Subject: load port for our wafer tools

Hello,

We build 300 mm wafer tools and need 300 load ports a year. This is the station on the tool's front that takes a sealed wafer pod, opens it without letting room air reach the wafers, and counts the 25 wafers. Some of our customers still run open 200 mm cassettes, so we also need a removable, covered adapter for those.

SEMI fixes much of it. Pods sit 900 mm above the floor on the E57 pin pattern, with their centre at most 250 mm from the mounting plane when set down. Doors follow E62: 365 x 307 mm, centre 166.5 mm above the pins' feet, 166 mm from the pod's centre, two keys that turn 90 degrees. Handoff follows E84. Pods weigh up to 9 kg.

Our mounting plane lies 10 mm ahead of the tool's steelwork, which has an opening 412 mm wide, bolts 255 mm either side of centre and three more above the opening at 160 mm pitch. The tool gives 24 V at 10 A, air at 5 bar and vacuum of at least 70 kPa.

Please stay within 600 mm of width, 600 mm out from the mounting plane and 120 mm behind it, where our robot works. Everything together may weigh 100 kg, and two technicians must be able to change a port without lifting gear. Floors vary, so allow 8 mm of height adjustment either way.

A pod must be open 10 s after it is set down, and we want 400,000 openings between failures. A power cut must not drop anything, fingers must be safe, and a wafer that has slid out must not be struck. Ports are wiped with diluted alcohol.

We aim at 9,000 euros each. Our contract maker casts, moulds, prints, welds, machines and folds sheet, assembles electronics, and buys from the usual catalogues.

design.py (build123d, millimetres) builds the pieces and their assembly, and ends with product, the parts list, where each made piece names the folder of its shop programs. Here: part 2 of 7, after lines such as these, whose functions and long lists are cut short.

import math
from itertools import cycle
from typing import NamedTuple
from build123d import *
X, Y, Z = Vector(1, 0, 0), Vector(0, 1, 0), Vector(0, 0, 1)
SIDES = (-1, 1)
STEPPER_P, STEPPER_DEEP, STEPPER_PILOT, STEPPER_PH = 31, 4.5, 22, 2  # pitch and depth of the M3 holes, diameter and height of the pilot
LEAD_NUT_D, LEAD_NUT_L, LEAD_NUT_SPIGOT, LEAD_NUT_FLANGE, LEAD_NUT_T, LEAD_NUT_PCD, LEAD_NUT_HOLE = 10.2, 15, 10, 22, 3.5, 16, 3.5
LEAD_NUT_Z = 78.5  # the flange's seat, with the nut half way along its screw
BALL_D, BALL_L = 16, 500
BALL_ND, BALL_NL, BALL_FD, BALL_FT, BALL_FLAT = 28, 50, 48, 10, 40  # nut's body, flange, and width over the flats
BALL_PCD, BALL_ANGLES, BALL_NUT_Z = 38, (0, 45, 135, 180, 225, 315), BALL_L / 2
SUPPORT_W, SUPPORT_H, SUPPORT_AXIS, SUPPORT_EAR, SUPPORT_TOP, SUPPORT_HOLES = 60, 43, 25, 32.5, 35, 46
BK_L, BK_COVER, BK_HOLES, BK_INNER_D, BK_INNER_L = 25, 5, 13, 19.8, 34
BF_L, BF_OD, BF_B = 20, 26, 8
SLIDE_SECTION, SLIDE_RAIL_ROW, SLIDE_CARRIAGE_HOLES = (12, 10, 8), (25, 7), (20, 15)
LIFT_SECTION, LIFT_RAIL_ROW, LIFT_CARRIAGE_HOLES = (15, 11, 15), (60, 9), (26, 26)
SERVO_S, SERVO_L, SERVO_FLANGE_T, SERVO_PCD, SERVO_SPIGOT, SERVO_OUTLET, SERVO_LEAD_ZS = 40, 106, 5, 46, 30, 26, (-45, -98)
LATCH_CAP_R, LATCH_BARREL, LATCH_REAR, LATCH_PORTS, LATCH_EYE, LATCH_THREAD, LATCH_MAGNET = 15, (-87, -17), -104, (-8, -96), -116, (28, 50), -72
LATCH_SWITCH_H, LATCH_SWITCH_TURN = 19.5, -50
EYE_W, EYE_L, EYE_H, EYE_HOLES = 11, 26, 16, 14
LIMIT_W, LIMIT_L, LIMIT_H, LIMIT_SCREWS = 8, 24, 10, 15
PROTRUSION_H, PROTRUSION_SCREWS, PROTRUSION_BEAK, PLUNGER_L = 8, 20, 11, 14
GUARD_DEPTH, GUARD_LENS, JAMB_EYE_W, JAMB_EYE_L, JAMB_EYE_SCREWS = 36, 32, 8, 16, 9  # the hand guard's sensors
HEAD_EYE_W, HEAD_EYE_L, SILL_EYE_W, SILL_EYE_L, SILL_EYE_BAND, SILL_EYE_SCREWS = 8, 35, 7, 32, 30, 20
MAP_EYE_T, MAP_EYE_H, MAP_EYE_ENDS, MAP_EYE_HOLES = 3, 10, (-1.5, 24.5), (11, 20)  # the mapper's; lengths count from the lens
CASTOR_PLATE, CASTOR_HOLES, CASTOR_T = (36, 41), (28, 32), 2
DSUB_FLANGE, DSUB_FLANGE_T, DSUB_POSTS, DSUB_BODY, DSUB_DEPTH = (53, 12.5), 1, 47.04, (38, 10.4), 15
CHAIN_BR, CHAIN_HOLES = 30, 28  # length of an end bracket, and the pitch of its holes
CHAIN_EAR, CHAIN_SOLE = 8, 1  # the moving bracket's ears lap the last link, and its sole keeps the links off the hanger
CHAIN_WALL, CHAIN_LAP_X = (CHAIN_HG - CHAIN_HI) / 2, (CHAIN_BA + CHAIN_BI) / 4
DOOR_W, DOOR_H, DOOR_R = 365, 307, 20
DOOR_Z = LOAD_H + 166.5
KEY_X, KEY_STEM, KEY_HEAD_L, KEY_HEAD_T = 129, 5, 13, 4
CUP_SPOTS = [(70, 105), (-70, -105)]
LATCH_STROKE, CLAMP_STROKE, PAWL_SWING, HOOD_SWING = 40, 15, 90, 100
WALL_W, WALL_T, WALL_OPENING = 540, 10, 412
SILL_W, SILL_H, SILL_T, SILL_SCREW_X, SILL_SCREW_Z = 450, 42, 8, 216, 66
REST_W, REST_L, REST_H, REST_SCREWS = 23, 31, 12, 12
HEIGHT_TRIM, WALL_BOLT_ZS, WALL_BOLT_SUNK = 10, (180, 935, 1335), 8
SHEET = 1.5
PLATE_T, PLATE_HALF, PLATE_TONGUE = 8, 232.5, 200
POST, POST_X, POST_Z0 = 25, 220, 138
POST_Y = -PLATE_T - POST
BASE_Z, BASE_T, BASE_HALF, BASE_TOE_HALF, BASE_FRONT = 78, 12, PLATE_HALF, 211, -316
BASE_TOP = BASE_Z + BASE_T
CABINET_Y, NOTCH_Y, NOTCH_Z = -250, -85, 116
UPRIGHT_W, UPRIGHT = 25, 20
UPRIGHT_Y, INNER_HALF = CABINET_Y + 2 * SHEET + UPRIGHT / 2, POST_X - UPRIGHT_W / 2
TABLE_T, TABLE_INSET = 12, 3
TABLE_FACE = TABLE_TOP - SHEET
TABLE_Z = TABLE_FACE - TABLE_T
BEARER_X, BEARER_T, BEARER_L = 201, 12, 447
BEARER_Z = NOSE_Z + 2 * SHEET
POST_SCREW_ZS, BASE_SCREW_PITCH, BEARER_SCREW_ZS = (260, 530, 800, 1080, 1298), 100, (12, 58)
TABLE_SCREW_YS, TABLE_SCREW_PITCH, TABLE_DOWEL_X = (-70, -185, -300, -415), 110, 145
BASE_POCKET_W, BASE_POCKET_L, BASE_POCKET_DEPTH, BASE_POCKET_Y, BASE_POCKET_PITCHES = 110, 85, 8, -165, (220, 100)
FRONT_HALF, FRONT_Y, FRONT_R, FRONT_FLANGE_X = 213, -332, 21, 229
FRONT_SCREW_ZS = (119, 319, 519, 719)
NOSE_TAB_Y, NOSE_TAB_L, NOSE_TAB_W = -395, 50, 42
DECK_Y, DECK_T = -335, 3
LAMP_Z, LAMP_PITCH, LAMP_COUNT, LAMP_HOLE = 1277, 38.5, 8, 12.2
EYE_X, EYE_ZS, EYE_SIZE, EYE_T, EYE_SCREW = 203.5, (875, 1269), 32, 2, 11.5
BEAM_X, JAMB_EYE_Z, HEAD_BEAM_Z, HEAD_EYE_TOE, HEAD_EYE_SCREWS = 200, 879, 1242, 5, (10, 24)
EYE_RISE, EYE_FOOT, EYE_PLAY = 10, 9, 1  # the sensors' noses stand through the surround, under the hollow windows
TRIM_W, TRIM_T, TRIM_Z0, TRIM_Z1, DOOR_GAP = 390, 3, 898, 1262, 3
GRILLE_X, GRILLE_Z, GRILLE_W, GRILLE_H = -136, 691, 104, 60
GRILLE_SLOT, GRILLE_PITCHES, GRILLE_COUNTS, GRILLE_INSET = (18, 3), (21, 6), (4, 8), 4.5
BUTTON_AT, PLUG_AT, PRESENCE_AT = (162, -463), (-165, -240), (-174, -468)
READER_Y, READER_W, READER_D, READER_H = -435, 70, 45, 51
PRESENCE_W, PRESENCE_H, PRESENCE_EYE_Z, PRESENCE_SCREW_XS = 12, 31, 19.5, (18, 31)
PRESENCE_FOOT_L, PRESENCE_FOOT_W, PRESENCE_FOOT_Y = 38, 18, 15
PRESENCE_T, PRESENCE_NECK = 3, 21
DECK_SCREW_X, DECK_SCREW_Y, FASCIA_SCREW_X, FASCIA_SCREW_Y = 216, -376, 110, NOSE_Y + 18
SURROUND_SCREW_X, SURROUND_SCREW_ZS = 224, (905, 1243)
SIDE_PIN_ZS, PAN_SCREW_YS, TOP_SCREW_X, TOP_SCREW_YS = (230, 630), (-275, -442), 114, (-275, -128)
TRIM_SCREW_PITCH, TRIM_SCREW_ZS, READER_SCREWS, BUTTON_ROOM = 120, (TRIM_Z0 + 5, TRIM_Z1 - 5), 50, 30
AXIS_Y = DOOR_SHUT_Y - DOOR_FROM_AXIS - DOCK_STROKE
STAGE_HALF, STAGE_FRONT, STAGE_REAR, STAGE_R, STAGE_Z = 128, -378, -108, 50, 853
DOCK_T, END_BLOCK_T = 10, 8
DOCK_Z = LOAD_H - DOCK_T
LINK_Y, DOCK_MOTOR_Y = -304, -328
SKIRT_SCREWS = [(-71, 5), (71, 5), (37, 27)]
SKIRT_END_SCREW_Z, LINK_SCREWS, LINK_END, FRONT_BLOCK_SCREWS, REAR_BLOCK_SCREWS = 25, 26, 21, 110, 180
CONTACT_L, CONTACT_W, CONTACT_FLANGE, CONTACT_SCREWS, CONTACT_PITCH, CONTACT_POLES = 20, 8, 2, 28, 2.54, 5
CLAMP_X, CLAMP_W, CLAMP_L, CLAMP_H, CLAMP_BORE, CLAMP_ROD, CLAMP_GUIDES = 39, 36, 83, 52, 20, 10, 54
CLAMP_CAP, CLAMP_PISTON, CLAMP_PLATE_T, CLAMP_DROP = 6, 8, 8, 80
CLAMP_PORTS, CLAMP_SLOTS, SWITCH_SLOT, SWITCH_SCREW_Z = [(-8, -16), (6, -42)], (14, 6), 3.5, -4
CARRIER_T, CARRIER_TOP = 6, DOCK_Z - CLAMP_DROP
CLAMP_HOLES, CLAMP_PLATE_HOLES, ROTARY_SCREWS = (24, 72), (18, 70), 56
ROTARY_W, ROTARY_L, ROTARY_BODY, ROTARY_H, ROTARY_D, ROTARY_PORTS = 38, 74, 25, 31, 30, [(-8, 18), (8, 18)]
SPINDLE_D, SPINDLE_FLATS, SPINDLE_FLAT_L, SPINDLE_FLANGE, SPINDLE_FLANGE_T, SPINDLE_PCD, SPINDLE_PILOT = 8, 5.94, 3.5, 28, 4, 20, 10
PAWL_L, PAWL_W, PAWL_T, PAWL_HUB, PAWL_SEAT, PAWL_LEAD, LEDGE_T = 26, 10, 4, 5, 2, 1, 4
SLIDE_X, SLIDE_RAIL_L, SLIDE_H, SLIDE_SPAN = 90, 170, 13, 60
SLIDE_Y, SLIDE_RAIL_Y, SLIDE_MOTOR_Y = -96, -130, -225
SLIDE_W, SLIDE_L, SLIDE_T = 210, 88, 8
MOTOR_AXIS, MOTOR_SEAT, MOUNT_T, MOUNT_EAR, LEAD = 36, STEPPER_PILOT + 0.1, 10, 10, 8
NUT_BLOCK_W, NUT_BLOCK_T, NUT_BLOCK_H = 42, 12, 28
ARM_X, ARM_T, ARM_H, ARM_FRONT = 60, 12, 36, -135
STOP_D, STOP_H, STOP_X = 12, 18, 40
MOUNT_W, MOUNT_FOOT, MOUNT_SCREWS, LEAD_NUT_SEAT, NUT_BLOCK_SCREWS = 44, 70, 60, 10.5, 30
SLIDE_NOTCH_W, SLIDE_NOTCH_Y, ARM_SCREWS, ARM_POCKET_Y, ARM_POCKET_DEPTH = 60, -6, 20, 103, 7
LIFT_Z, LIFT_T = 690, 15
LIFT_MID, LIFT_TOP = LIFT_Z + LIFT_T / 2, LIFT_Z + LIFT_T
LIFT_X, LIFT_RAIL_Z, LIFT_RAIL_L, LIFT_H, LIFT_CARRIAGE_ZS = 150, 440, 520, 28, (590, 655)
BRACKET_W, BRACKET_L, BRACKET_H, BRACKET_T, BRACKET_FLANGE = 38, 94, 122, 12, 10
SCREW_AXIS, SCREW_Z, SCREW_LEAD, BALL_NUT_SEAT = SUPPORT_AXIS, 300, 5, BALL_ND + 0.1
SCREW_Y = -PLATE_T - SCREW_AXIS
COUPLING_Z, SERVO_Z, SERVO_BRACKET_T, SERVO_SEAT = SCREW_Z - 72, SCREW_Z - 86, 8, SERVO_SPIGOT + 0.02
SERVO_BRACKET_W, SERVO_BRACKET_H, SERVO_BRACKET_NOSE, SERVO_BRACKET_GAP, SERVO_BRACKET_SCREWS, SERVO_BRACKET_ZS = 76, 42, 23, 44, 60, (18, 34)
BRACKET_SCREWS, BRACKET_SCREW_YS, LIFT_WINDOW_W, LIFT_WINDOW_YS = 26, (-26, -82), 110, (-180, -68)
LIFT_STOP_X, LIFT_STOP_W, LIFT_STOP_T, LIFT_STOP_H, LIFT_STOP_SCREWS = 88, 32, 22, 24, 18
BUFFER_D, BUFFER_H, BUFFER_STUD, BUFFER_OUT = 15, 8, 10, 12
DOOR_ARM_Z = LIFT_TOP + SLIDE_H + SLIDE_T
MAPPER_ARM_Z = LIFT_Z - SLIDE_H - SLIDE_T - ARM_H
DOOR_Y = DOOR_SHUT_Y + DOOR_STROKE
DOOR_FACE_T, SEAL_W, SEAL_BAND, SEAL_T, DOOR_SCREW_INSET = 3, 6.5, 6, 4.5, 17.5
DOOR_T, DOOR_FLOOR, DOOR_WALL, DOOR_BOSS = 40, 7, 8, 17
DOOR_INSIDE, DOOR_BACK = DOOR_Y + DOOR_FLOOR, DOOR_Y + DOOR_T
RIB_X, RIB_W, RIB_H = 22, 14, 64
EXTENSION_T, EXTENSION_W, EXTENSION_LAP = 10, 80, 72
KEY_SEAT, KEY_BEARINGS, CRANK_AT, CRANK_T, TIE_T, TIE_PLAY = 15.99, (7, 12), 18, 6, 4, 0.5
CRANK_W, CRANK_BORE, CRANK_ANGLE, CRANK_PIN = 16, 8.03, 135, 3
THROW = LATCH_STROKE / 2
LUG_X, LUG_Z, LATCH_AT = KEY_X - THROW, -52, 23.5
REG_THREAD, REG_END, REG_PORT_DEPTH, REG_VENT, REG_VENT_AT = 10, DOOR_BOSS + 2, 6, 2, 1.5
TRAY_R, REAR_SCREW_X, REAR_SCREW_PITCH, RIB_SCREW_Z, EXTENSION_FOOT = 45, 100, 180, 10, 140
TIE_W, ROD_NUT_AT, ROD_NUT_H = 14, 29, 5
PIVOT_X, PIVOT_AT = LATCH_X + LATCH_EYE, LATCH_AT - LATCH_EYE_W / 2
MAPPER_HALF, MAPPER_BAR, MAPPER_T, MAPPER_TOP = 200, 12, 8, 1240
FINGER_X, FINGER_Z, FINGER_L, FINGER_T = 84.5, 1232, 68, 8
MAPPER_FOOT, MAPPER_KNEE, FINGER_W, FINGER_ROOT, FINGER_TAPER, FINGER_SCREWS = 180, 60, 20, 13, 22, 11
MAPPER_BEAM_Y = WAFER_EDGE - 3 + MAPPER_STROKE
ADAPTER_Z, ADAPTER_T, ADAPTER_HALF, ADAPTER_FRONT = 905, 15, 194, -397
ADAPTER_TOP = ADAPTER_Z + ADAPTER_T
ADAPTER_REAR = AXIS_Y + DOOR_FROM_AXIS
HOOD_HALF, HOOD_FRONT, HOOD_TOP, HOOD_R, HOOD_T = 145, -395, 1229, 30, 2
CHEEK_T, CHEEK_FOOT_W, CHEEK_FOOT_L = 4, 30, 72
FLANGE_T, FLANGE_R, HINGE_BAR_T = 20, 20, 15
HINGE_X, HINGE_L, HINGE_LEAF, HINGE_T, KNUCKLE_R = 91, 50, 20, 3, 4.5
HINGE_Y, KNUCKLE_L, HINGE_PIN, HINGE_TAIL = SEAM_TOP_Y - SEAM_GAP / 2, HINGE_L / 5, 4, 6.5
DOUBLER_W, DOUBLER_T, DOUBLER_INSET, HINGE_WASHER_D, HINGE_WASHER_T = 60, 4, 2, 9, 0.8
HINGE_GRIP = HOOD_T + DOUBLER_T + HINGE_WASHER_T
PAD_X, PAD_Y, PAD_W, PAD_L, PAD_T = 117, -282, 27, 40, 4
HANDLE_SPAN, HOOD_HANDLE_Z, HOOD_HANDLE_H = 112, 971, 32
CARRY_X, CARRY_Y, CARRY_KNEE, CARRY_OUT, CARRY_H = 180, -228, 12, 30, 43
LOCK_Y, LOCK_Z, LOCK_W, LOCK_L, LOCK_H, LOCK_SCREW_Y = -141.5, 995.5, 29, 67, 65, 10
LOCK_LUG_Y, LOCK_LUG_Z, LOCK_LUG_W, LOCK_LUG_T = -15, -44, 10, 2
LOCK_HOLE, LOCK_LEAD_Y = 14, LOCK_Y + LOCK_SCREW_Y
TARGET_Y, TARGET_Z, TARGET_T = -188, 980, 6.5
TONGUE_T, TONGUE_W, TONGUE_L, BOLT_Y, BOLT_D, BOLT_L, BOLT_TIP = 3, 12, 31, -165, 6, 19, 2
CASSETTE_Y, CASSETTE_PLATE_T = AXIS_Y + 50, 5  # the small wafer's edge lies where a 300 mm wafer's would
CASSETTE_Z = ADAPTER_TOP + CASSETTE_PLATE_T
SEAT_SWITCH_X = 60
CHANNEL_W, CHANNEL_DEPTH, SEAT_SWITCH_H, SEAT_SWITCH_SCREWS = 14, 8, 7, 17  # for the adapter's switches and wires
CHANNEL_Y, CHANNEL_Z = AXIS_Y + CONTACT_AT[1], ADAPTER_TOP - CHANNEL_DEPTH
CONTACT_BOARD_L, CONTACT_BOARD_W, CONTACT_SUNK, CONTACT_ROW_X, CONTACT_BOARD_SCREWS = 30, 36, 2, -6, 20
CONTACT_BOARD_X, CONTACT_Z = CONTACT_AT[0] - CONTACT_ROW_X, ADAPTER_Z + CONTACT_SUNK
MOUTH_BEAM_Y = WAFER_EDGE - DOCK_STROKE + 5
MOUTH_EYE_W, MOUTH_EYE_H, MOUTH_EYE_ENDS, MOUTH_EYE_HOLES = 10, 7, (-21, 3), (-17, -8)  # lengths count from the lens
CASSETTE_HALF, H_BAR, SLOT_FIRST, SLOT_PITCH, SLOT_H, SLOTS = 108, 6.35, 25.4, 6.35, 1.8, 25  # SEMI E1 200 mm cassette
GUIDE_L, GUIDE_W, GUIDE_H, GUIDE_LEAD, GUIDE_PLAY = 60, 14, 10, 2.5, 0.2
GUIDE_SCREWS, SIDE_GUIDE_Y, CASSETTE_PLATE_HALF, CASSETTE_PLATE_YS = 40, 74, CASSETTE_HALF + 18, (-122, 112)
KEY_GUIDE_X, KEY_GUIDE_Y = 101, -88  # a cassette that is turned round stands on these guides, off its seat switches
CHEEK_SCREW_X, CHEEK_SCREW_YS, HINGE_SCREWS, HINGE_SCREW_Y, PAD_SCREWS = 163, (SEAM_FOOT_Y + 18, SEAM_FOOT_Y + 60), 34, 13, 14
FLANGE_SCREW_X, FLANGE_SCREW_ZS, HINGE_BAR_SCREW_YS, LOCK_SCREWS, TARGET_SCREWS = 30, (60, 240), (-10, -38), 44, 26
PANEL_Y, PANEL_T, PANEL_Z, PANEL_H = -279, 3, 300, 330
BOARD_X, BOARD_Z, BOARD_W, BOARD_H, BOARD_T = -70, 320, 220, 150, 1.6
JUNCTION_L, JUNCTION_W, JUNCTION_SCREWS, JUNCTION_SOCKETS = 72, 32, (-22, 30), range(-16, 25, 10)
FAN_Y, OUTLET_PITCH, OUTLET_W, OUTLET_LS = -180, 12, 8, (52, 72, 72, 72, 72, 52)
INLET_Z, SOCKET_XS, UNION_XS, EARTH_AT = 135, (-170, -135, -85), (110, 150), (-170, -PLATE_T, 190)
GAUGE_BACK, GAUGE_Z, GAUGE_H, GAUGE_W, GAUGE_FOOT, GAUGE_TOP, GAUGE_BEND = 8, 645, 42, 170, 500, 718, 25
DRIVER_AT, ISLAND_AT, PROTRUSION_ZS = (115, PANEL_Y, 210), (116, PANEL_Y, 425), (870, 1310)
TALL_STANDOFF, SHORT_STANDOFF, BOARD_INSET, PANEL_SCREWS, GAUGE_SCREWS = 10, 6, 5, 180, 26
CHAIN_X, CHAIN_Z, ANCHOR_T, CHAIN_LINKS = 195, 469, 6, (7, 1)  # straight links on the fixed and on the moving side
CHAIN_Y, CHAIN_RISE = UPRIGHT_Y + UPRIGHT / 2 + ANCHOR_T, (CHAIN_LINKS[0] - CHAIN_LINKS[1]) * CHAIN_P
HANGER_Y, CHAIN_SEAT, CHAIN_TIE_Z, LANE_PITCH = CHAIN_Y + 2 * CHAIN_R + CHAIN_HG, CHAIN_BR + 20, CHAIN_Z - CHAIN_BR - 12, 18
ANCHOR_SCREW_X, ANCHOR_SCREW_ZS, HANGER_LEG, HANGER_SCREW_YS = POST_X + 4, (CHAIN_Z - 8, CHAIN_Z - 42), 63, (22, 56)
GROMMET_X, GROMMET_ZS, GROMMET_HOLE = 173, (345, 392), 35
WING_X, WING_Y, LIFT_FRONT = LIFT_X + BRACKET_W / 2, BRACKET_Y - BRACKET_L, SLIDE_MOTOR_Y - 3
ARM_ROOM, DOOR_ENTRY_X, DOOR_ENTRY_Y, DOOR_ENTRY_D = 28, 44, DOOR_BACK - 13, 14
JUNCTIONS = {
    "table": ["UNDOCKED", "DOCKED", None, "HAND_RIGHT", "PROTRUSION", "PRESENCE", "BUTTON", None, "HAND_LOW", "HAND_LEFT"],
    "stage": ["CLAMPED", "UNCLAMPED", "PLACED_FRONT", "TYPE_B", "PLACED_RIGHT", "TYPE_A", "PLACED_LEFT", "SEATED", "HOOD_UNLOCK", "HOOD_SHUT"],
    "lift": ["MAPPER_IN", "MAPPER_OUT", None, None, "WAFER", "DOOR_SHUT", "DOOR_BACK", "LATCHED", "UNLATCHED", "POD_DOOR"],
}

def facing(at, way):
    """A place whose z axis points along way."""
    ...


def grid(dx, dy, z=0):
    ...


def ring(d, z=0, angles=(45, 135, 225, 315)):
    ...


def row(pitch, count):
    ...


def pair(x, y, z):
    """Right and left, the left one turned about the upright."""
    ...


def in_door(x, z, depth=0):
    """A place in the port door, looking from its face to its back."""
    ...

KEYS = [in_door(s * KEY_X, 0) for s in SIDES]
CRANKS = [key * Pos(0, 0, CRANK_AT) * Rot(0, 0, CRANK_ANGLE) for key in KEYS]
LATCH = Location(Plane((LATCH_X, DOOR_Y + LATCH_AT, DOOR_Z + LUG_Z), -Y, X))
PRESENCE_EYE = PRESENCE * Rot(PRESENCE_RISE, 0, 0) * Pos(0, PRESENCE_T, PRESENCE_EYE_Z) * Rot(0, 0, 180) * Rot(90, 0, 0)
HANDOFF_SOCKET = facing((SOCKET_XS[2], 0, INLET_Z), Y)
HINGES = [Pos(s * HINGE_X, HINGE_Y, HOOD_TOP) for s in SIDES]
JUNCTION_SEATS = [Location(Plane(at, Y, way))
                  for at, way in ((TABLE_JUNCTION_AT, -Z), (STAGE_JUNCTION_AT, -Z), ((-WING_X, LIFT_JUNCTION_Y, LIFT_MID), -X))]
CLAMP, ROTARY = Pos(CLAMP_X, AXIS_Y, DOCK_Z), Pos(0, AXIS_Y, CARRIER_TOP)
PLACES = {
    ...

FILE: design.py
    "Free support": [Pos(0, SCREW_Y, SCREW_Z + BALL_L + BF_B / 2) * Rot(0, 0, 180)],
    "Free support bearing": [Pos(0, SCREW_Y, SCREW_Z + BALL_L + BF_B / 2)],
    "Screw circlip": [Pos(0, SCREW_Y, SCREW_Z + BALL_L + BF_B)],
    "Coupling": [Pos(0, SCREW_Y, COUPLING_Z)],
    "Servo bracket": [Pos(0, SCREW_Y, SERVO_Z)],
    "Servo motor": [Pos(0, SCREW_Y, SERVO_Z)],
    "Servo shaft": [Pos(0, SCREW_Y, SERVO_Z)],
    "Drag chain": [Pos(CHAIN_X, CHAIN_Y, CHAIN_Z)],
    "Chain end bracket": [Pos(CHAIN_X, HANGER_Y, CHAIN_Z + CHAIN_RISE)],
    "Chain anchor": [Pos(CHAIN_X, CHAIN_Y, CHAIN_Z)],
    "Chain hanger": [Pos(WING_X, HANGER_Y + CHAIN_SOLE, LIFT_TOP)],

    "Door body": [Pos(0, DOOR_Y, DOOR_Z)],
    "Door face": [Pos(0, DOOR_Y, DOOR_Z)],
    "Door seal": [Pos(0, DOOR_Y + DOOR_FACE_T, DOOR_Z)],
    "Door rear panel": [Pos(0, DOOR_BACK, DOOR_Z)],
    "Door extension": [Pos(0, DOOR_BACK, DOOR_ARM_Z)],
    "Cable bush": pair(DOOR_ENTRY_X, DOOR_ENTRY_Y, DOOR_Z - DOOR_H / 2),
    "Vacuum cup": [in_door(*spot) for spot in CUP_SPOTS],
    "Registration pin": [in_door(*spot) for spot in CUP_SPOTS],
    "Latch key": KEYS,
    "Key bearing outer": [key * Pos(0, 0, depth) for key in KEYS for depth in KEY_BEARINGS],
    "Key bearing inner": [key * Pos(0, 0, depth) for key in KEYS for depth in KEY_BEARINGS],
    "Key crank": CRANKS,
    "Crank pin": [crank * facing((0, -CRANK_W / 2, CRANK_T / 2), Y) for crank in CRANKS],
    "Key clip": [crank * Pos(0, 0, CRANK_T) for crank in CRANKS],
    "Tie rod": [Pos(-THROW, DOOR_Y + CRANK_AT + CRANK_T + TIE_PLAY, DOOR_Z - THROW)],
    "Link pin": [in_door(x, z, CRANK_AT + CRANK_T) for x, z in ((-KEY_X - THROW, -THROW), (KEY_X - THROW, -THROW), (LUG_X, LUG_Z))],
    "Pivot pin": [in_door(PIVOT_X, LUG_Z, PIVOT_AT)],
    "Push rod": [in_door(LUG_X, LUG_Z, LATCH_AT)],
    "Latch cylinder": [LATCH],
    "Latch rod": [LATCH],
    "Rod nut": [LATCH * Pos(0, 0, ROD_NUT_AT) * Rot(0, 0, 90)],
    "Latch switch": [LATCH * Pos(0, 0, LATCH_MAGNET + travel) * Rot(0, 0, LATCH_SWITCH_TURN) for travel in (0, LATCH_STROKE)],
    "Branch tee": [in_door(*CUP_SPOTS[1], REG_END) * Rot(0, 0, -30)],
    "Latch elbow": [LATCH * facing((0, LATCH_CAP_R, z), Y) * Rot(0, 0, -90) for z in LATCH_PORTS],
    "Elbow": [in_door(*CUP_SPOTS[0], REG_END) * Rot(0, 0, 180),
              *[CLAMP * facing((x, CLAMP_L / 2, z), Y) * Rot(0, 0, 90) for x, z in CLAMP_PORTS],
              *[ROTARY * facing((x, ROTARY_L / 2, z), Y) * Rot(0, 0, 60) for x, z in ROTARY_PORTS]],

    "Mapper frame": [Pos(0, DOOR_BACK, MAPPER_ARM_Z)],
    "Mapper finger": [Pos(s * FINGER_X, DOOR_BACK, FINGER_Z) for s in SIDES],
    "Mapper sensor": [facing((s * (FINGER_X + FINGER_T / 2), MAPPER_BEAM_Y, FINGER_Z), X * s) for s in SIDES],

    "Adapter base": [Pos(0, AXIS_Y, ADAPTER_Z)],
    "Contact board": [Pos(CONTACT_BOARD_X, CHANNEL_Y, CONTACT_Z)],
    "Seat switch": [Pos(s * SEAT_SWITCH_X, CASSETTE_Y, CHANNEL_Z) for s in SIDES],
    "Slide-out sensor": [Pos(0, MOUTH_BEAM_Y, CHANNEL_Z)],
    "Cheek bush": [facing((HOOD_HALF - CHEEK_T, LOCK_LEAD_Y, LOCK_Z), X)],
    "Cheek right": [Pos(HOOD_HALF, ADAPTER_REAR, ADAPTER_TOP)],
    "Cheek left": [Pos(-HOOD_HALF, ADAPTER_REAR, ADAPTER_TOP)],
    "Adapter flange": pair(HOOD_HALF, ADAPTER_REAR - FLANGE_T / 2, ADAPTER_TOP),
    "Hinge bar": [Pos(0, ADAPTER_REAR, HOOD_TOP)],
    "Hood shell": [Pos(0, HOOD_FRONT, ADAPTER_TOP)],
    "Hood doubler": [Pos(0, HINGE_Y - DOUBLER_INSET - DOUBLER_W / 2, HOOD_TOP - HOOD_T)],
    "Hinge washer": [hinge * Pos(x, -HINGE_SCREW_Y, -HINGE_GRIP) for hinge in HINGES for x in row(HINGE_SCREWS, 2)],
    "Hood pad": [Pos(s * PAD_X, PAD_Y, HOOD_TOP) for s in SIDES],
    "Hinge fixed leaf": HINGES,
    "Hinge moving leaf": HINGES,
    "Hood handle": [facing((0, HOOD_FRONT, HOOD_HANDLE_Z), -Y)],
    "Carry handle": pair(CARRY_X, CARRY_Y, ADAPTER_TOP),
    "Hood interlock": [Pos(HOOD_HALF, LOCK_Y, LOCK_Z)],
    "Interlock bolt": [facing((HOOD_HALF + BOLT_TIP, BOLT_Y, TARGET_Z), X)],
    "Interlock target": [Pos(HOOD_HALF, TARGET_Y, TARGET_Z)],
    "Cassette plate": [Pos(0, CASSETTE_Y, ADAPTER_TOP)],
    "Cassette guide": [*[Pos(0, CASSETTE_Y + s * ((H_BAR + GUIDE_W) / 2 + GUIDE_PLAY), CASSETTE_Z) for s in SIDES],
                       *[Pos(s * x, CASSETTE_Y + y, CASSETTE_Z) * Rot(0, 0, 90)
                         for x, y in ((CASSETTE_HALF + GUIDE_W / 2 + GUIDE_PLAY, SIDE_GUIDE_Y), (KEY_GUIDE_X, KEY_GUIDE_Y)) for s in SIDES]],
    "Cassette": [Pos(0, CASSETTE_Y, CASSETTE_Z)],
    "Wafer": [Pos(0, CASSETTE_Y, CASSETTE_Z + SLOT_FIRST - SLOT_H / 2 + k * SLOT_PITCH) for k in range(0, SLOTS, 2)],  # a half lot

    "Electrics plate": [Pos(0, PANEL_Y, PANEL_Z)],
    "Grommet": [facing((GROMMET_X, PANEL_Y, z), Y) for z in GROMMET_ZS],
    "Board standoff": [facing((BOARD_X + x, PANEL_Y, BOARD_Z + z), -Y) for x in row(BOARD_W / 2 - BOARD_INSET, 3)
                       for z in row(BOARD_H - 2 * BOARD_INSET, 2)],
    "Controller board": [facing((BOARD_X, PANEL_Y - TALL_STANDOFF, BOARD_Z), -Y)],
    "Lamp standoff": [facing((x, -PLATE_T, LAMP_Z), -Y) for x in row(4 * LAMP_PITCH, 3)],
    "Lamp board": [facing((0, -PLATE_T - SHORT_STANDOFF, LAMP_Z), -Y)],
    "Junction standoff": [seat * Pos(x, 0, 0) for seat in JUNCTION_SEATS for x in JUNCTION_SCREWS],
    "Junction board": [seat * Pos(0, 0, SHORT_STANDOFF) for seat in JUNCTION_SEATS],
    "Servo driver": [facing(DRIVER_AT, -Y)],
    "Valve island": [facing(ISLAND_AT, -Y)],
    "Fan frame": [Pos(0, FAN_Y, BASE_TOP)],
    "Fan rotor": [Pos(0, FAN_Y, BASE_TOP)],
    "Power socket": [facing((SOCKET_XS[0], 0, INLET_Z), Y)],
    "Signal socket": [facing((SOCKET_XS[1], 0, INLET_Z), Y)],
    "Handoff socket": [HANDOFF_SOCKET],
    "Jack post": [HANDOFF_SOCKET * Pos(x, 0, DSUB_FLANGE_T) for x in row(DSUB_POSTS, 2)],
    "Bulkhead union": [facing((x, 0, INLET_Z), Y) for x in UNION_XS],
}


class Ties(NamedTuple):
    """Cable tie mounts on one face of a piece: {name: (seat, the way the bundle runs)}. wall: as for screws, or STUCK.
    Moving loops and hanging trunks are tied to screwed mounts, light leads at rest to self-adhesive bases."""
    piece: str
    out: Vector
    wall: float | None
    mounts: dict


STUCK = None
HANDS, CHAIN_LANES = (("left", -1), ("right", 1)), (("hoses", CHAIN_X - LANE_PITCH / 2), ("cables", CHAIN_X + LANE_PITCH / 2))
# Where the harnesses are held
TIES = {
    "port plate": Ties("Port plate", -Y, STUCK, {
        **{f"limit {n}": ((-117, -PLATE_T, z), Z) for n, z in enumerate(range(240, 620, 125), 1)},
        **{f"lamps {n}": ((-190, -PLATE_T, z), Z) for n, z in enumerate(range(185, 680, 120), 1)},
        "limit foot": ((-117, -PLATE_T, 158), Z), "header": ((-160, -PLATE_T, 1328), X)}),
    "floor": Ties("Base plate", Z, STUCK, {name: ((x, y, BASE_TOP), way) for name, x, y, way in (
        ("floor rear", -175, -115, Y), ("floor front", -175, -225, Y), ("floor encoder", 40, -110, Y - X),
        ("floor servo", 90, BASE_POCKET_Y, Y), ("floor air", 150, BASE_POCKET_Y, Y))}),
    "electrics front": Ties("Electrics plate", -Y, PANEL_T, {name: ((x, PANEL_Y, z), way) for name, x, z, way in (
        ("board foot", -160, 165, Z), ("under board", -115, 195, X), ("fan lead", -38, 165, Z), ("over board", -90, 428, X),
        ("board head", -160, 455, Z), ("beside board", 115, GROMMET_ZS[0], X), ("to chain", GROMMET_X, 450, Z))}),
    "electrics back": Ties("Electrics plate", Y, STUCK,
                           {f"air {n}": ((155, PANEL_Y + PANEL_T, z), Z) for n, z in enumerate(range(160, 450, 140), 1)}),
    "gauge leads": Ties("Gauge panel", Y, STUCK, {name: ((x, FRONT_Y + GAUGE_BACK + PANEL_T, z), way) for name, x, z, way in (
        ("gauges", -135, GAUGE_Z + 8, X), ("over gauge", -70, 708, X), ("grip gauge", 0, GAUGE_Z - 10, Z), ("between gauges", 0, 708, X))}),
    "gauge panel": Ties("Gauge panel", Y, PANEL_T, {name: ((x, FRONT_Y + GAUGE_BACK + PANEL_T, z), way) for name, x, z, way in (
        ("gauge hoses", 66, 535, 2 * Z - X), ("vacuum hoses", -10, 582, Z - 3 * X))}),
    **{f"upright {side}": Ties("Upright", X * -s, 0,
                               {f"{side} riser {n}": ((s * INNER_HALF, UPRIGHT_Y, z), Z) for n, z in enumerate((550, 680), 1)})
       for side, s in HANDS},
    **{f"bearer {side}": Ties("Bearer", X * -s, BEARER_T, {name: ((s * (BEARER_X - BEARER_T / 2), y, z), way) for name, y, z, way in (
        (f"{side} web", -PLATE_T - BEARER_L / 2, 775, Z), (f"{side} dock loop", -285, 815, Y))}) for side, s in HANDS},
    "deck": Ties("Bearer", X, STUCK, {f"deck {name}": ((BEARER_T / 2 - BEARER_X, y, 766), Y)
                                      for name, y in (("rear", -170), ("middle", -300), ("front", -380))}),
    "nose": Ties("Table plate", -Z, STUCK, {f"nose {name}": ((x, -450, TABLE_Z), X) for name, x in zip(("left", "middle", "right"), row(110, 3))}),
    "table": Ties("Table plate", -Z, STUCK, {name: ((x, y, TABLE_Z), way) for name, x, y, way in (
        ("table cable", -118, -190, Y), ("dock limits", -56, -135, Y),
        ("sill end", -58, -66, X), ("sill left", -40, -82, X), ("sill middle", 45, -82, X), ("sill right", 120, -48, X))}),
    "dock plate": Ties("Dock plate", -Z, STUCK, {name: ((x, y, DOCK_Z), way) for name, x, y, way in (
        ("stage left front", -55, -312, Y), ("stage left rear", -55, -207, Y), ("stage left side", -85, -172, X),
        ("stage right front", 60, -312, Y), ("stage right rear", 60, -192, Y), ("stage right side", 85, -172, X), ("clamp leads", 13, -212, Y))}),
    **{f"link {side}": Ties("Dock link", X * s, 0, {f"{side} link": ((s * NUT_BLOCK_W / 2, LINK_Y + NUT_BLOCK_T / 2, z), Y)})
       for (side, s), z in zip(HANDS, (810, 793))},
    "anchor": Ties("Chain anchor", Y, ANCHOR_T, {f"fixed {lane}": ((x, CHAIN_Y, CHAIN_TIE_Z), Z) for lane, x in CHAIN_LANES}),
    "hanger": Ties("Chain hanger", -Y, PANEL_T,
                   {f"moving {lane}": ((x, HANGER_Y + CHAIN_SOLE, CHAIN_TIE_Z + CHAIN_RISE), Z) for lane, x in CHAIN_LANES}),
    "hanger leg": Ties("Chain hanger", X, PANEL_T, {"hanger": ((WING_X + PANEL_T, HANGER_Y + 42, 660), Z)}),
    "lift top": Ties("Lift base", Z, LIFT_T, {
        **{f"{side} door loop": ((s * LIFT_X, WING_Y + 6, LIFT_TOP), Y) for side, s in HANDS},
        "door limit 1": ((-66, -120, LIFT_TOP), Y), "door limit 2": ((-58, -218, LIFT_TOP), Y)}),
    "lift underside": Ties("Lift base", -Z, STUCK, {"mapper limit 1": ((-66, -110, LIFT_Z), Y), "mapper limit 2": ((-58, -208, LIFT_Z), Y)}),
    "lift front": Ties("Lift base", -Y, 0, {f"lift front {side}": ((s * 50, LIFT_FRONT, LIFT_MID), X) for side, s in HANDS}),
    **{f"lift {side}": Ties("Lift base", X * s, 0, {f"lift {side}": ((s * SLIDE_W / 2, -192, LIFT_MID), Y)}) for side, s in HANDS},
    "rib": Ties("Lift bracket", -X, 0, {"mapper loop": ((-LIFT_X - BRACKET_T / 2, -88, 640), Y)}),
    "door arms": Ties("Slide arm", Z, 0, {f"{side} arm {n}": ((s * ARM_X, y, DOOR_ARM_Z + ARM_H), Y)
                                          for side, s in HANDS for n, y in enumerate((-110, -25), 1)}),
    "mapper arm": Ties("Slide arm", -Z, 0, {f"mapper arm {n}": ((-ARM_X, y, MAPPER_ARM_Z), Y) for n, y in enumerate((-110, -13), 1)}),
    "extension": Ties("Door extension", -Y, STUCK, {f"{side} extension {n}": ((s * x, DOOR_BACK, z), Z)
                                                    for side, s in HANDS for n, (x, z) in enumerate(((50, 805), (39, 875)), 1)}),
    "door floor": Ties("Door body", Y, STUCK, {name: ((x, DOOR_INSIDE, DOOR_Z + z), way) for name, x, z, way in (
        ("door hoses", 64, -120, Z + X), ("door side 1", -100, -60, Z), ("door side 2", -100, 40, Z), ("door top", -20, 105, X))}),
    "door boss": Ties("Door body", Y, STUCK, {"door leads": ((-50, DOOR_Y + DOOR_BOSS, DOOR_Z - 110), Z)}),
}


# ---------------------------------------------------------------- Screwed joints

PITCH = {3: 0.5, 4: 0.7, 5: 0.8, 6: 1, 8: 1.25}
CLEARANCE = {3: 3.4, 4: 4.5, 5: 5.5, 6: 6.6, 8: 9}
COUNTERBORE = {3: 6.5, 4: 8, 5: 10, 6: 11, 8: 15}
CLINCH_HOLE = {3: 4.2, 4: 5.4}
STANDARD = {"Cap": "ISO4762", "Button": "ISO7380", "Countersunk": "ISO10642"}


class Screws(NamedTuple):
    """Like screws that go along way through some pieces, and into the thread that starts at each of the spots."""
    head: str
    d: int
    length: int
    way: Vector
    spots: list
    through: list
    into: str
    grip: float  # from the head's seat to the thread
    sunk: float = 0  # depth of the counterbore
    wall: float = 0  # thickness that is tapped right through; 0 is a blind hole

    @property
    def piece(self):
        return f"{self.head} screw M{self.d}x{self.length}"

    @property
    def tap_depth(self):
        return self.wall or math.ceil(self.length - self.grip + 1.5 * PITCH[self.d])

    @property
    def drill_depth(self):
        return self.wall or math.ceil(self.tap_depth + 3 * PITCH[self.d])


def on(piece, points, which=slice(None)):
    """Points of a piece, on each of its copies."""
    return [(place * Pos(*point)).position for place in PLACES[piece][which] for point in points]


def both(x, ys, zs):
    """Points on the left and the right."""
    return [(s * x, y, z) for s in SIDES for y in ys for z in zs]


FIRST, REST, FIRST_TWO, FIRST_FOUR, AFTER_TWO = slice(1), slice(1, None), slice(2), slice(4), slice(2, None)
SIDE_COVERS, CHEEKS = ["Side cover right", "Side cover left"], ["Cheek right", "Cheek left"]
LEAD_NUT_HOLES = ring(LEAD_NUT_PCD, LEAD_NUT_Z, range(0, 360, 90))
LIMIT_HOLES = [(0, y, 0) for y in row(LIMIT_SCREWS, 2)]
SLIDE_RAIL_HOLES = [(0, y, 0) for y in row(*SLIDE_RAIL_ROW)]
ARM_END = [(0, DOOR_BACK - SLIDE_Y, ARM_H / 2 + dz) for dz in row(ARM_SCREWS, 2)]
STAGE_WALL = DOCK_Z - STAGE_Z
RUNNER_H = DOCK_Z - TABLE_FACE - SLIDE_H

SCREWS = {
    "posts": Screws("Cap", 5, 25, Y, both(POST_X, [-PLATE_T], POST_SCREW_ZS), ["Post"], "Port plate", 18, 7, PLATE_T),
    "trim": Screws("Countersunk", 3, 10, Y, [(x, -PLATE_T, z) for x in row(TRIM_SCREW_PITCH, 3) for z in TRIM_SCREW_ZS],
                   ["Window trim"], "Port plate", TRIM_T, wall=PLATE_T),
    "base": Screws("Countersunk", 4, 20, -Y, [(x, -PLATE_T, BASE_Z + BASE_T / 2) for x in row(BASE_SCREW_PITCH, 4)],
                   ["Port plate"], "Base plate", PLATE_T),
    "bearers": Screws("Countersunk", 6, 20, -Y, on("Bearer", [(0, 0, z) for z in BEARER_SCREW_ZS]), ["Port plate"], "Bearer", PLATE_T),
    "upright feet": Screws("Cap", 6, 16, Z, on("Upright", [(0, 0, 0)]), ["Base plate"], "Upright", 5.5, 6.5),
    "upright heads": Screws("Cap", 6, 16, -Z, both(POST_X, [UPRIGHT_Y], [TABLE_Z]), ["Table plate"], "Upright", 5.5, 6.5),
    "table": Screws("Cap", 6, 16, -Z, both(BEARER_X, TABLE_SCREW_YS, [TABLE_Z]), ["Table plate"], "Bearer", 5.5, 6.5),
    "table edge": Screws("Countersunk", 6, 20, -Y, [(x, -PLATE_T, TABLE_Z + TABLE_T / 2) for x in row(TABLE_SCREW_PITCH, 3)],
                         ["Port plate"], "Table plate", PLATE_T),
    "castors": Screws("Button", 4, 10, Z, on("Castor plate", grid(*CASTOR_HOLES)), ["Castor plate"], "Base plate", CASTOR_T, wall=BASE_T),
    **{key: Screws("Button", 4, 10, Z, on("Rear castor fork", both(CASTOR_HOLES[0] / 2, [y], [0])), ["Rear castor fork"], into, CASTOR_T, wall=wall)
       for y, (key, into, wall) in zip(row(CASTOR_HOLES[1], 2), (("rear castors", "Base plate", BASE_T), ("castor heels", "Port plate", 0)))},
    "wall low": Screws("Cap", 8, 35, Y, both(POST_X, [0], WALL_BOLT_ZS[FIRST]), [], "Wall stile lower",
                       -POST_Y - WALL_BOLT_SUNK, WALL_BOLT_SUNK, WALL_T),
    "wall high": Screws("Cap", 8, 35, Y, both(POST_X, [0], WALL_BOLT_ZS[REST]), [], "Wall stile upper",
                        -POST_Y - WALL_BOLT_SUNK, WALL_BOLT_SUNK, WALL_T),
    "sill": Screws("Cap", 8, 16, Y, both(SILL_SCREW_X, [0], [SILL_SCREW_Z]), ["Wall sill"], "Wall stile foot", SILL_T, wall=WALL_T),
    "rests": Screws("Cap", 5, 40, Y, on("Rest block", [(x, 0, -REST_H / 2) for x in row(REST_SCREWS, 2)]),
                    ["Rest block"], "Wall stile foot", REST_L, wall=WALL_T),

    "nose tabs": Screws("Button", 4, 12, Z, both(BEARER_X, [NOSE_TAB_Y], [BEARER_Z]), [*SIDE_COVERS, "Table pan"], "Bearer", 2 * SHEET),
    "front cover": Screws("Button", 4, 12, Y, both(POST_X, [CABINET_Y + 2 * SHEET], FRONT_SCREW_ZS),
                          ["Front cover", *SIDE_COVERS], "Upright", 2 * SHEET),
    "pan": Screws("Button", 4, 10, Z, both(BEARER_X, PAN_SCREW_YS, [BEARER_Z]), ["Table pan"], "Bearer", SHEET),
    "fascia": Screws("Button", 4, 8, Z, both(FASCIA_SCREW_X, [FASCIA_SCREW_Y], [BEARER_Z]), ["Fascia", "Table pan"], "Clinch nut M4", 2 * SHEET),
    "deck sides": Screws("Countersunk", 3, 10, -Z, both(DECK_SCREW_X, [DECK_SCREW_Y], [TABLE_FACE]), ["Deck"], "Table plate", DECK_T, wall=TABLE_T),
    "deck front": Screws("Countersunk", 3, 10, -Z, both(FASCIA_SCREW_X, [FASCIA_SCREW_Y], [TABLE_FACE - SHEET]),
                         ["Deck", "Fascia"], "Table plate", DECK_T + SHEET, wall=TABLE_T - SHEET),
    "top cover": Screws("Button", 3, 8, -Z, both(TOP_SCREW_X, TOP_SCREW_YS, [TABLE_FACE]), ["Top cover"], "Table plate", SHEET, wall=TABLE_T),
    "surround": Screws("Button", 4, 8, Y, both(SURROUND_SCREW_X, [POST_Y], SURROUND_SCREW_ZS), ["Surround"], "Post", SHEET),
    "windows outer": Screws("Button", 3, 20, Y, both(EYE_X + EYE_SCREW, [POST_Y], EYE_ZS),
                            ["Sensor window", "Surround"], "Post", EYE_RISE + EYE_T + SHEET),
    "windows inner": Screws("Button", 3, 16, Y, both(EYE_X, [POST_Y], (EYE_ZS[0] - EYE_SCREW, EYE_ZS[1] + EYE_SCREW)),
                            ["Sensor window", "Surround"], "Clinch nut M3", EYE_RISE + EYE_T + SHEET),
    "header": Screws("Button", 4, 8, Y, on("Header standoff", [(0, 0, POST)]), ["Header"], "Header standoff", SHEET),
    "grille": Screws("Button", 3, 6, Y, on("Grille", grid(GRILLE_W - 2 * GRILLE_INSET, GRILLE_H - 2 * GRILLE_INSET, -SHEET)),
                     ["Grille", "Front cover"], "Clinch nut M3", 2 * SHEET),
    "reader": Screws("Countersunk", 3, 10, Z, on("Carrier reader", [(x, READER_D / 2, 0) for x in row(READER_SCREWS, 2)]),
                     ["Deck"], "Carrier reader", DECK_T),
    "presence bracket": Screws("Cap", 5, 12, -Z, [(PRESENCE_AT[0] + x, PRESENCE_AT[1] + PRESENCE_FOOT_Y, TABLE_FACE) for x in PRESENCE_SCREW_XS],
                               ["Presence bracket", "Deck"], "Table plate", DECK_T + PRESENCE_T, wall=TABLE_T),
    "presence sensor": Screws("Button", 3, 8, Plane(PRESENCE_EYE).z_dir, on("Beam sensor", [(0, y, 0) for y in row(EYE_HOLES, 2)]),
                              ["Presence bracket"], "Beam sensor", PRESENCE_T),
    **{piece.lower(): Screws("Countersunk", 3, 12, -Y, on(piece, [(0, y, 0) for y in ys]), ["Port plate"], piece, PLATE_T)
       for piece, ys in (("Head beam sensor", HEAD_EYE_SCREWS), ("Head beam light", HEAD_EYE_SCREWS), ("Jamb beam sensor", row(JAMB_EYE_SCREWS, 2)),
                         ("Sill beam sensor", row(SILL_EYE_SCREWS, 2)), ("Sill beam light", row(SILL_EYE_SCREWS, 2)))},

    "dock rails": Screws("Cap", 3, 10, -Z, on("Slide rail", SLIDE_RAIL_HOLES, FIRST_TWO), [], "Table plate", 3.5, wall=TABLE_T),
    "runners": Screws("Cap", 3, 25, -Z, on("Slide carriage", grid(*SLIDE_CARRIAGE_HOLES, SLIDE_H), FIRST_FOUR),
                      ["Stage runner"], "Slide carriage", 22, RUNNER_H - 22, 3.5),
    "dock plate": Screws("Countersunk", 5, 20, -Z, on("Stage runner", [(0, y, RUNNER_H) for y in row(SLIDE_SPAN, 2)]),
                         ["Dock plate"], "Stage runner", DOCK_T),
    "dock link": Screws("Countersunk", 5, 20, -Z, on("Dock link", [(x, NUT_BLOCK_T / 2, 0) for x in row(LINK_SCREWS, 2)]),
                        ["Dock plate"], "Dock link", DOCK_T),

    "front block": Screws("Countersunk", 3, 16, -Z, on("Stage front block", [(x, 0, STAGE_WALL) for x in row(FRONT_BLOCK_SCREWS, 2)]),
                          ["Dock plate"], "Stage front block", DOCK_T),
    "rear block": Screws("Countersunk", 3, 16, -Z, on("Stage rear block", [(x, 0, STAGE_WALL) for x in row(REAR_BLOCK_SCREWS, 2)]),
                         ["Dock plate"], "Stage rear block", DOCK_T),
    "skirt front": Screws("Button", 3, 8, Y, on("Stage skirt", [(x, SHEET, z) for x, z in SKIRT_SCREWS]),
                          ["Stage skirt"], "Stage front block", SHEET, wall=END_BLOCK_T),
    **{f"skirt {side}": Screws("Button", 3, 8, X * -s, on("Stage rear block", [(s * (STAGE_HALF - SHEET), 0, SKIRT_END_SCREW_Z)]),
                               ["Stage skirt"], "Stage rear block", SHEET)
       for side, s in HANDS},
    "clamp": Screws("Countersunk", 4, 16, -Z, on("Clamp cylinder", grid(*CLAMP_HOLES)), ["Dock plate"], "Clamp cylinder", DOCK_T),
    "carrier": Screws("Countersunk", 4, 12, Z, on("Clamp rod", grid(*CLAMP_PLATE_HOLES, -CLAMP_DROP)),
                      ["Clamp carrier"], "Clamp rod", CARRIER_T, wall=CLAMP_PLATE_T),
    "rotary": Screws("Countersunk", 4, 12, Z, on("Rotary actuator", [(0, y, 0) for y in row(ROTARY_SCREWS, 2)]),
                     ["Clamp carrier"], "Rotary actuator", CARRIER_T),
    "spindle": Screws("Cap", 3, 8, -Z, on("Pawl spindle", ring(SPINDLE_PCD, 0, (0, 120, 240))), ["Pawl spindle"],
                      "Rotary table", SPINDLE_FLANGE_T, wall=5),
    "contacts": Screws("Button", 3, 6, Z, on("Spring contacts", [(x, 0, 0) for x in row(CONTACT_SCREWS, 2)]),
                       ["Spring contacts"], "Dock plate", CONTACT_FLANGE, wall=DOCK_T),
    "pawl": Screws("Countersunk", 3, 12, -Z, on("Clamp pawl", [(0, 0, -PAWL_SEAT)]), ["Clamp pawl"], "Pawl spindle", PAWL_T + PAWL_SEAT),
    "dock mount": Screws("Cap", 4, 16, Z, on("Motor mount", [(x, MOUNT_T / 2, 0) for x in row(MOUNT_SCREWS, 2)], FIRST),
                         ["Motor mount"], "Table plate", MOUNT_EAR, wall=TABLE_T),
    "dock nut": Screws("Cap", 3, 10, Y, on("Lead nut", LEAD_NUT_HOLES, FIRST), ["Lead nut"], "Dock link", LEAD_NUT_T, wall=NUT_BLOCK_T),
    "dock stops": Screws("Cap", 4, 25, -Z, on("End stop", [(0, 0, 0)], FIRST_TWO), ["End stop"], "Table plate", STOP_H, wall=TABLE_T),
    "dock limits": Screws("Countersunk", 3, 16, -Z, on("Limit sensor", LIMIT_HOLES, FIRST_TWO), ["Limit sensor"],
                          "Table plate", LIMIT_H, wall=TABLE_T),
    **{f"{axis} motor": Screws("Cap", 3, 10, -Y, on("Stepper motor", grid(STEPPER_P, STEPPER_P), slice(k, k + 1)),
                               ["Motor mount"], "Stepper motor", 6.5, MOUNT_T - 6.5, STEPPER_DEEP)
       for k, axis in enumerate(("dock", "door", "mapper"))},

    "lift rails": Screws("Cap", 4, 16, Y, on("Lift rail", [(0, y, 0) for y in row(*LIFT_RAIL_ROW)]), [], "Port plate", 9.7, wall=PLATE_T),
    "lift brackets": Screws("Cap", 4, 16, Y, on("Lift carriage", grid(*LIFT_CARRIAGE_HOLES, LIFT_H)),
                            ["Lift bracket"], "Lift carriage", BRACKET_T, wall=5),
    "lift base": Screws("Cap", 5, 25, -Z, on("Lift bracket", [(x, y, 0) for x in row(BRACKET_SCREWS, 2) for y in BRACKET_SCREW_YS]),
                        ["Lift base"], "Lift bracket", LIFT_T, wall=BRACKET_FLANGE),
    "ball nut": Screws("Cap", 5, 20, Z, on("Ball nut", ring(BALL_PCD, BALL_NUT_Z, BALL_ANGLES)), ["Ball nut"], "Lift base", BALL_FT, wall=LIFT_T),
    "fixed support": Screws("Cap", 6, 40, Y,
                            on("Fixed support", [(x, -SCREW_AXIS, z - 2 - BK_L / 2) for x in row(SUPPORT_HOLES, 2) for z in row(BK_HOLES, 2)]),
                            ["Fixed support"], "Port plate", SUPPORT_EAR, wall=PLATE_T),
    "free support": Screws("Cap", 6, 40, Y, on("Free support", [(x, -SCREW_AXIS, 0) for x in row(SUPPORT_HOLES, 2)]),
                           ["Free support"], "Port plate", SUPPORT_EAR, wall=PLATE_T),
    "servo bracket": Screws("Cap", 5, 16, Y,
                            on("Servo bracket", [(x, SCREW_AXIS, z) for x in row(SERVO_BRACKET_SCREWS, 2) for z in SERVO_BRACKET_ZS]),
                            ["Servo bracket"], "Port plate", SERVO_BRACKET_T, wall=PLATE_T),
    "servo": Screws("Cap", 4, 12, Z, on("Servo motor", ring(SERVO_PCD)), ["Servo motor"], "Servo bracket", SERVO_FLANGE_T, wall=SERVO_BRACKET_T),
    "lift stops": Screws("Cap", 6, 30, Y, on("Lift stop", [(x, BUFFER_OUT, -LIFT_STOP_H / 2) for x in row(LIFT_STOP_SCREWS, 2)]),
                         ["Lift stop"], "Port plate", LIFT_STOP_T, wall=PLATE_T),
    "lift limits": Screws("Countersunk", 3, 16, Y, on("Limit sensor", LIMIT_HOLES, slice(6, 8)),
                          ["Limit sensor"], "Port plate", LIMIT_H, wall=PLATE_T),

    "door face": Screws("Countersunk", 5, 12, Y,
                        on("Door face", both(DOOR_W / 2 - DOOR_SCREW_INSET, [DOOR_FACE_T], row(DOOR_H - 2 * DOOR_SCREW_INSET, 2))),
                        ["Door face"], "Door body", DOOR_FACE_T),
    "door panel": Screws("Button", 3, 8, -Y,
                         on("Door rear panel",
                            both((DOOR_W - DOOR_WALL) / 2, [0], row(REAR_SCREW_PITCH, 2)) + both(REAR_SCREW_X, [0], row(DOOR_H - DOOR_WALL, 2))),
                         ["Door rear panel"], "Door body", SHEET),
    "door extension": Screws("Cap", 6, 20, -Y, on("Door rear panel", both(RIB_X, [0], (RIB_SCREW_Z - DOOR_H / 2, RIB_H - RIB_W / 2 - DOOR_H / 2))),
                             ["Door extension"], "Door body", EXTENSION_T),
    "door on arms": Screws("Cap", 5, 20, -Y, on("Slide arm", ARM_END, FIRST_TWO), ["Door extension"], "Slide arm", MAPPER_T, EXTENSION_T - MAPPER_T),
    "mapper on arms": Screws("Cap", 5, 20, -Y, on("Slide arm", ARM_END, AFTER_TWO), ["Mapper frame"], "Slide arm", MAPPER_T),
    "fingers": Screws("Cap", 3, 16, -Y, on("Mapper finger", [(x, 0, 0) for x in row(FINGER_SCREWS, 2)]), ["Mapper frame"], "Mapper finger", MAPPER_T),
    **{f"{side} mapper sensor": Screws("Countersunk", 3, 8, X * -s, on("Mapper sensor", [(x, 0, 0) for x in MAP_EYE_HOLES], which),
                                       ["Mapper sensor"], "Mapper finger", MAP_EYE_T, wall=FINGER_T)
       for (side, s), which in zip(HANDS, (FIRST, REST))},

    "contact board": Screws("Button", 3, 6, Z, on("Contact board", [(CONTACT_ROW_X, y, BOARD_T) for y in row(CONTACT_BOARD_SCREWS, 2)]),
                            ["Contact board"], "Adapter base", BOARD_T),
    "seat switches": Screws("Countersunk", 3, 12, -Z, on("Seat switch", [(0, y, 0) for y in row(SEAT_SWITCH_SCREWS, 2)]),
                            ["Seat switch"], "Adapter base", SEAT_SWITCH_H, wall=CHANNEL_Z - ADAPTER_Z),
    "slide-out sensor": Screws("Countersunk", 3, 12, -Z, on("Slide-out sensor", [(0, y, 0) for y in MOUTH_EYE_HOLES]),
                               ["Slide-out sensor"], "Adapter base", MOUTH_EYE_H, wall=CHANNEL_Z - ADAPTER_Z),
    "cheek feet": Screws("Button", 4, 12, -Z, both(CHEEK_SCREW_X, CHEEK_SCREW_YS, [ADAPTER_TOP]), CHEEKS, "Adapter base", CHEEK_T, wall=ADAPTER_T),
    "flange feet": Screws("Cap", 5, 20, Z, on("Adapter flange", [(FLANGE_SCREW_X, 0, 0)]), ["Adapter base"], "Adapter flange", 9, 6),
    **{f"flange {side}": Screws("Button", 4, 12, X * s, [(s * HOOD_HALF, ADAPTER_REAR - FLANGE_T / 2, ADAPTER_TOP + z) for z in FLANGE_SCREW_ZS],
                                CHEEKS, "Adapter flange", CHEEK_T)
       for side, s in HANDS},
    **{f"hinge bar {side}": Screws("Countersunk", 4, 12, X * -s,
                                   on("Hinge bar", [(s * (HOOD_HALF - CHEEK_T), y, -HINGE_BAR_T / 2) for y in HINGE_BAR_SCREW_YS]),
                                   CHEEKS, "Hinge bar", CHEEK_T)
       for side, s in HANDS},
    "carry handles": Screws("Cap", 5, 16, Z, on("Carry handle", [(0, y, 0) for y in row(HANDLE_SPAN, 2)]), ["Adapter base"], "Carry handle", 9, 6, 8),
    "hinges fixed": Screws("Countersunk", 4, 12, -Z, on("Hinge fixed leaf", [(x, HINGE_SCREW_Y, 0) for x in row(HINGE_SCREWS, 2)]),
                           ["Hinge fixed leaf"], "Hinge bar", HINGE_T, wall=HINGE_BAR_T),
    "hinges moving": Screws("Countersunk", 4, 16, -Z, on("Hinge washer", [(0, 0, 0)]),
                            ["Hinge moving leaf", "Hood shell", "Hood doubler"], "Nut M4", HINGE_T + HINGE_GRIP),
    "hood pads": Screws("Countersunk", 3, 10, -Z, on("Hood pad", [(x, 0, -HOOD_T) for x in row(PAD_SCREWS, 2)]),
                        ["Hood pad", "Hood shell"], "Nut M3", PAD_T + HOOD_T),
    "hood handle": Screws("Button", 4, 8, -Y, on("Hood handle", [(x, 0, 0) for x in row(HANDLE_SPAN, 2)]), ["Hood shell"], "Hood handle", HOOD_T),
    "interlock": Screws("Button", 4, 12, X, on("Hood interlock", [(0, LOCK_SCREW_Y, z) for z in row(LOCK_SCREWS, 2)]),
                        ["Cheek right"], "Hood interlock", CHEEK_T),
    "interlock lug": Screws("Button", 4, 6, -X, on("Hood interlock", [(0, LOCK_LUG_Y, LOCK_LUG_Z)]),
                            ["Hood interlock"], "Cheek right", LOCK_LUG_T, wall=CHEEK_T),
    "target": Screws("Button", 3, 6, X, on("Interlock target", [(0, 0, z) for z in row(TARGET_SCREWS, 2)]),
                     ["Hood shell"], "Interlock target", HOOD_T, wall=5.5),
    "guides": Screws("Cap", 4, 16, -Z, on("Cassette guide", [(x, 0, -CASSETTE_PLATE_T) for x in row(GUIDE_SCREWS, 2)]),
                     ["Cassette guide", "Cassette plate"], "Adapter base", 10, 5, ADAPTER_T),

    **{f"electrics {side}": Screws("Button", 4, 12, X * s, [(s * INNER_HALF, UPRIGHT_Y, PANEL_Z + z) for z in row(PANEL_SCREWS, 2)],
                                   ["Electrics plate"], "Upright", PANEL_T, wall=UPRIGHT)
       for side, s in HANDS},
    **{f"gauges {side}": Screws("Button", 4, 12, X * s, [(s * INNER_HALF, UPRIGHT_Y, GAUGE_Z + z) for z in row(GAUGE_SCREWS, 2)],
                                ["Gauge panel"], "Upright", PANEL_T, wall=UPRIGHT)
       for side, s in HANDS},
    "earth": Screws("Button", 4, 8, Y, [EARTH_AT], [], "Port plate", 0.8, wall=PLATE_T),
    "protrusion": Screws("Countersunk", 3, 16, -Y, on("Protrusion sensor", [(x, 0, 0) for x in row(PROTRUSION_SCREWS, 2)]),
                         ["Protrusion sensor"], "Port plate", PROTRUSION_H, wall=PLATE_T),
    "anchor": Screws("Cap", 4, 16, -Y, [(ANCHOR_SCREW_X, CHAIN_Y - ANCHOR_T, z) for z in ANCHOR_SCREW_ZS], ["Chain anchor"], "Upright", ANCHOR_T),
    "chain": Screws("Button", 3, 8, -Y, on("Drag chain", [(x, 0, -CHAIN_BR / 2) for x in row(CHAIN_HOLES, 2)]),
                    ["Drag chain"], "Chain anchor", CHAIN_WALL, wall=ANCHOR_T),
    "chain end": Screws("Button", 3, 8, Y, on("Chain end bracket", [(x, CHAIN_SOLE, -CHAIN_BR / 2) for x in row(CHAIN_HOLES, 2)]),
                        ["Chain end bracket"], "Chain hanger", CHAIN_WALL + CHAIN_SOLE, wall=PANEL_T),
    "hanger": Screws("Button", 4, 12, -X, [(WING_X, HANGER_Y + y, LIFT_MID) for y in HANGER_SCREW_YS], ["Chain hanger"], "Lift base", PANEL_T),
    "controller": Screws("Button", 3, 6, Y, on("Board standoff", [(0, 0, TALL_STANDOFF)]), ["Controller board"], "Board standoff", BOARD_T, wall=6),
    "lamp board": Screws("Button", 3, 5, Y, on("Lamp standoff", [(0, 0, SHORT_STANDOFF)]), ["Lamp board"], "Lamp standoff", BOARD_T, wall=4),
    **{f"{name} board": Screws("Button", 3, 5, -Plane(seat).z_dir, on("Junction standoff", [(0, 0, SHORT_STANDOFF)], slice(2 * k, 2 * k + 2)),
                               ["Junction board"], "Junction standoff", BOARD_T, wall=4)
       for k, (name, seat) in enumerate(zip(JUNCTIONS, JUNCTION_SEATS))},
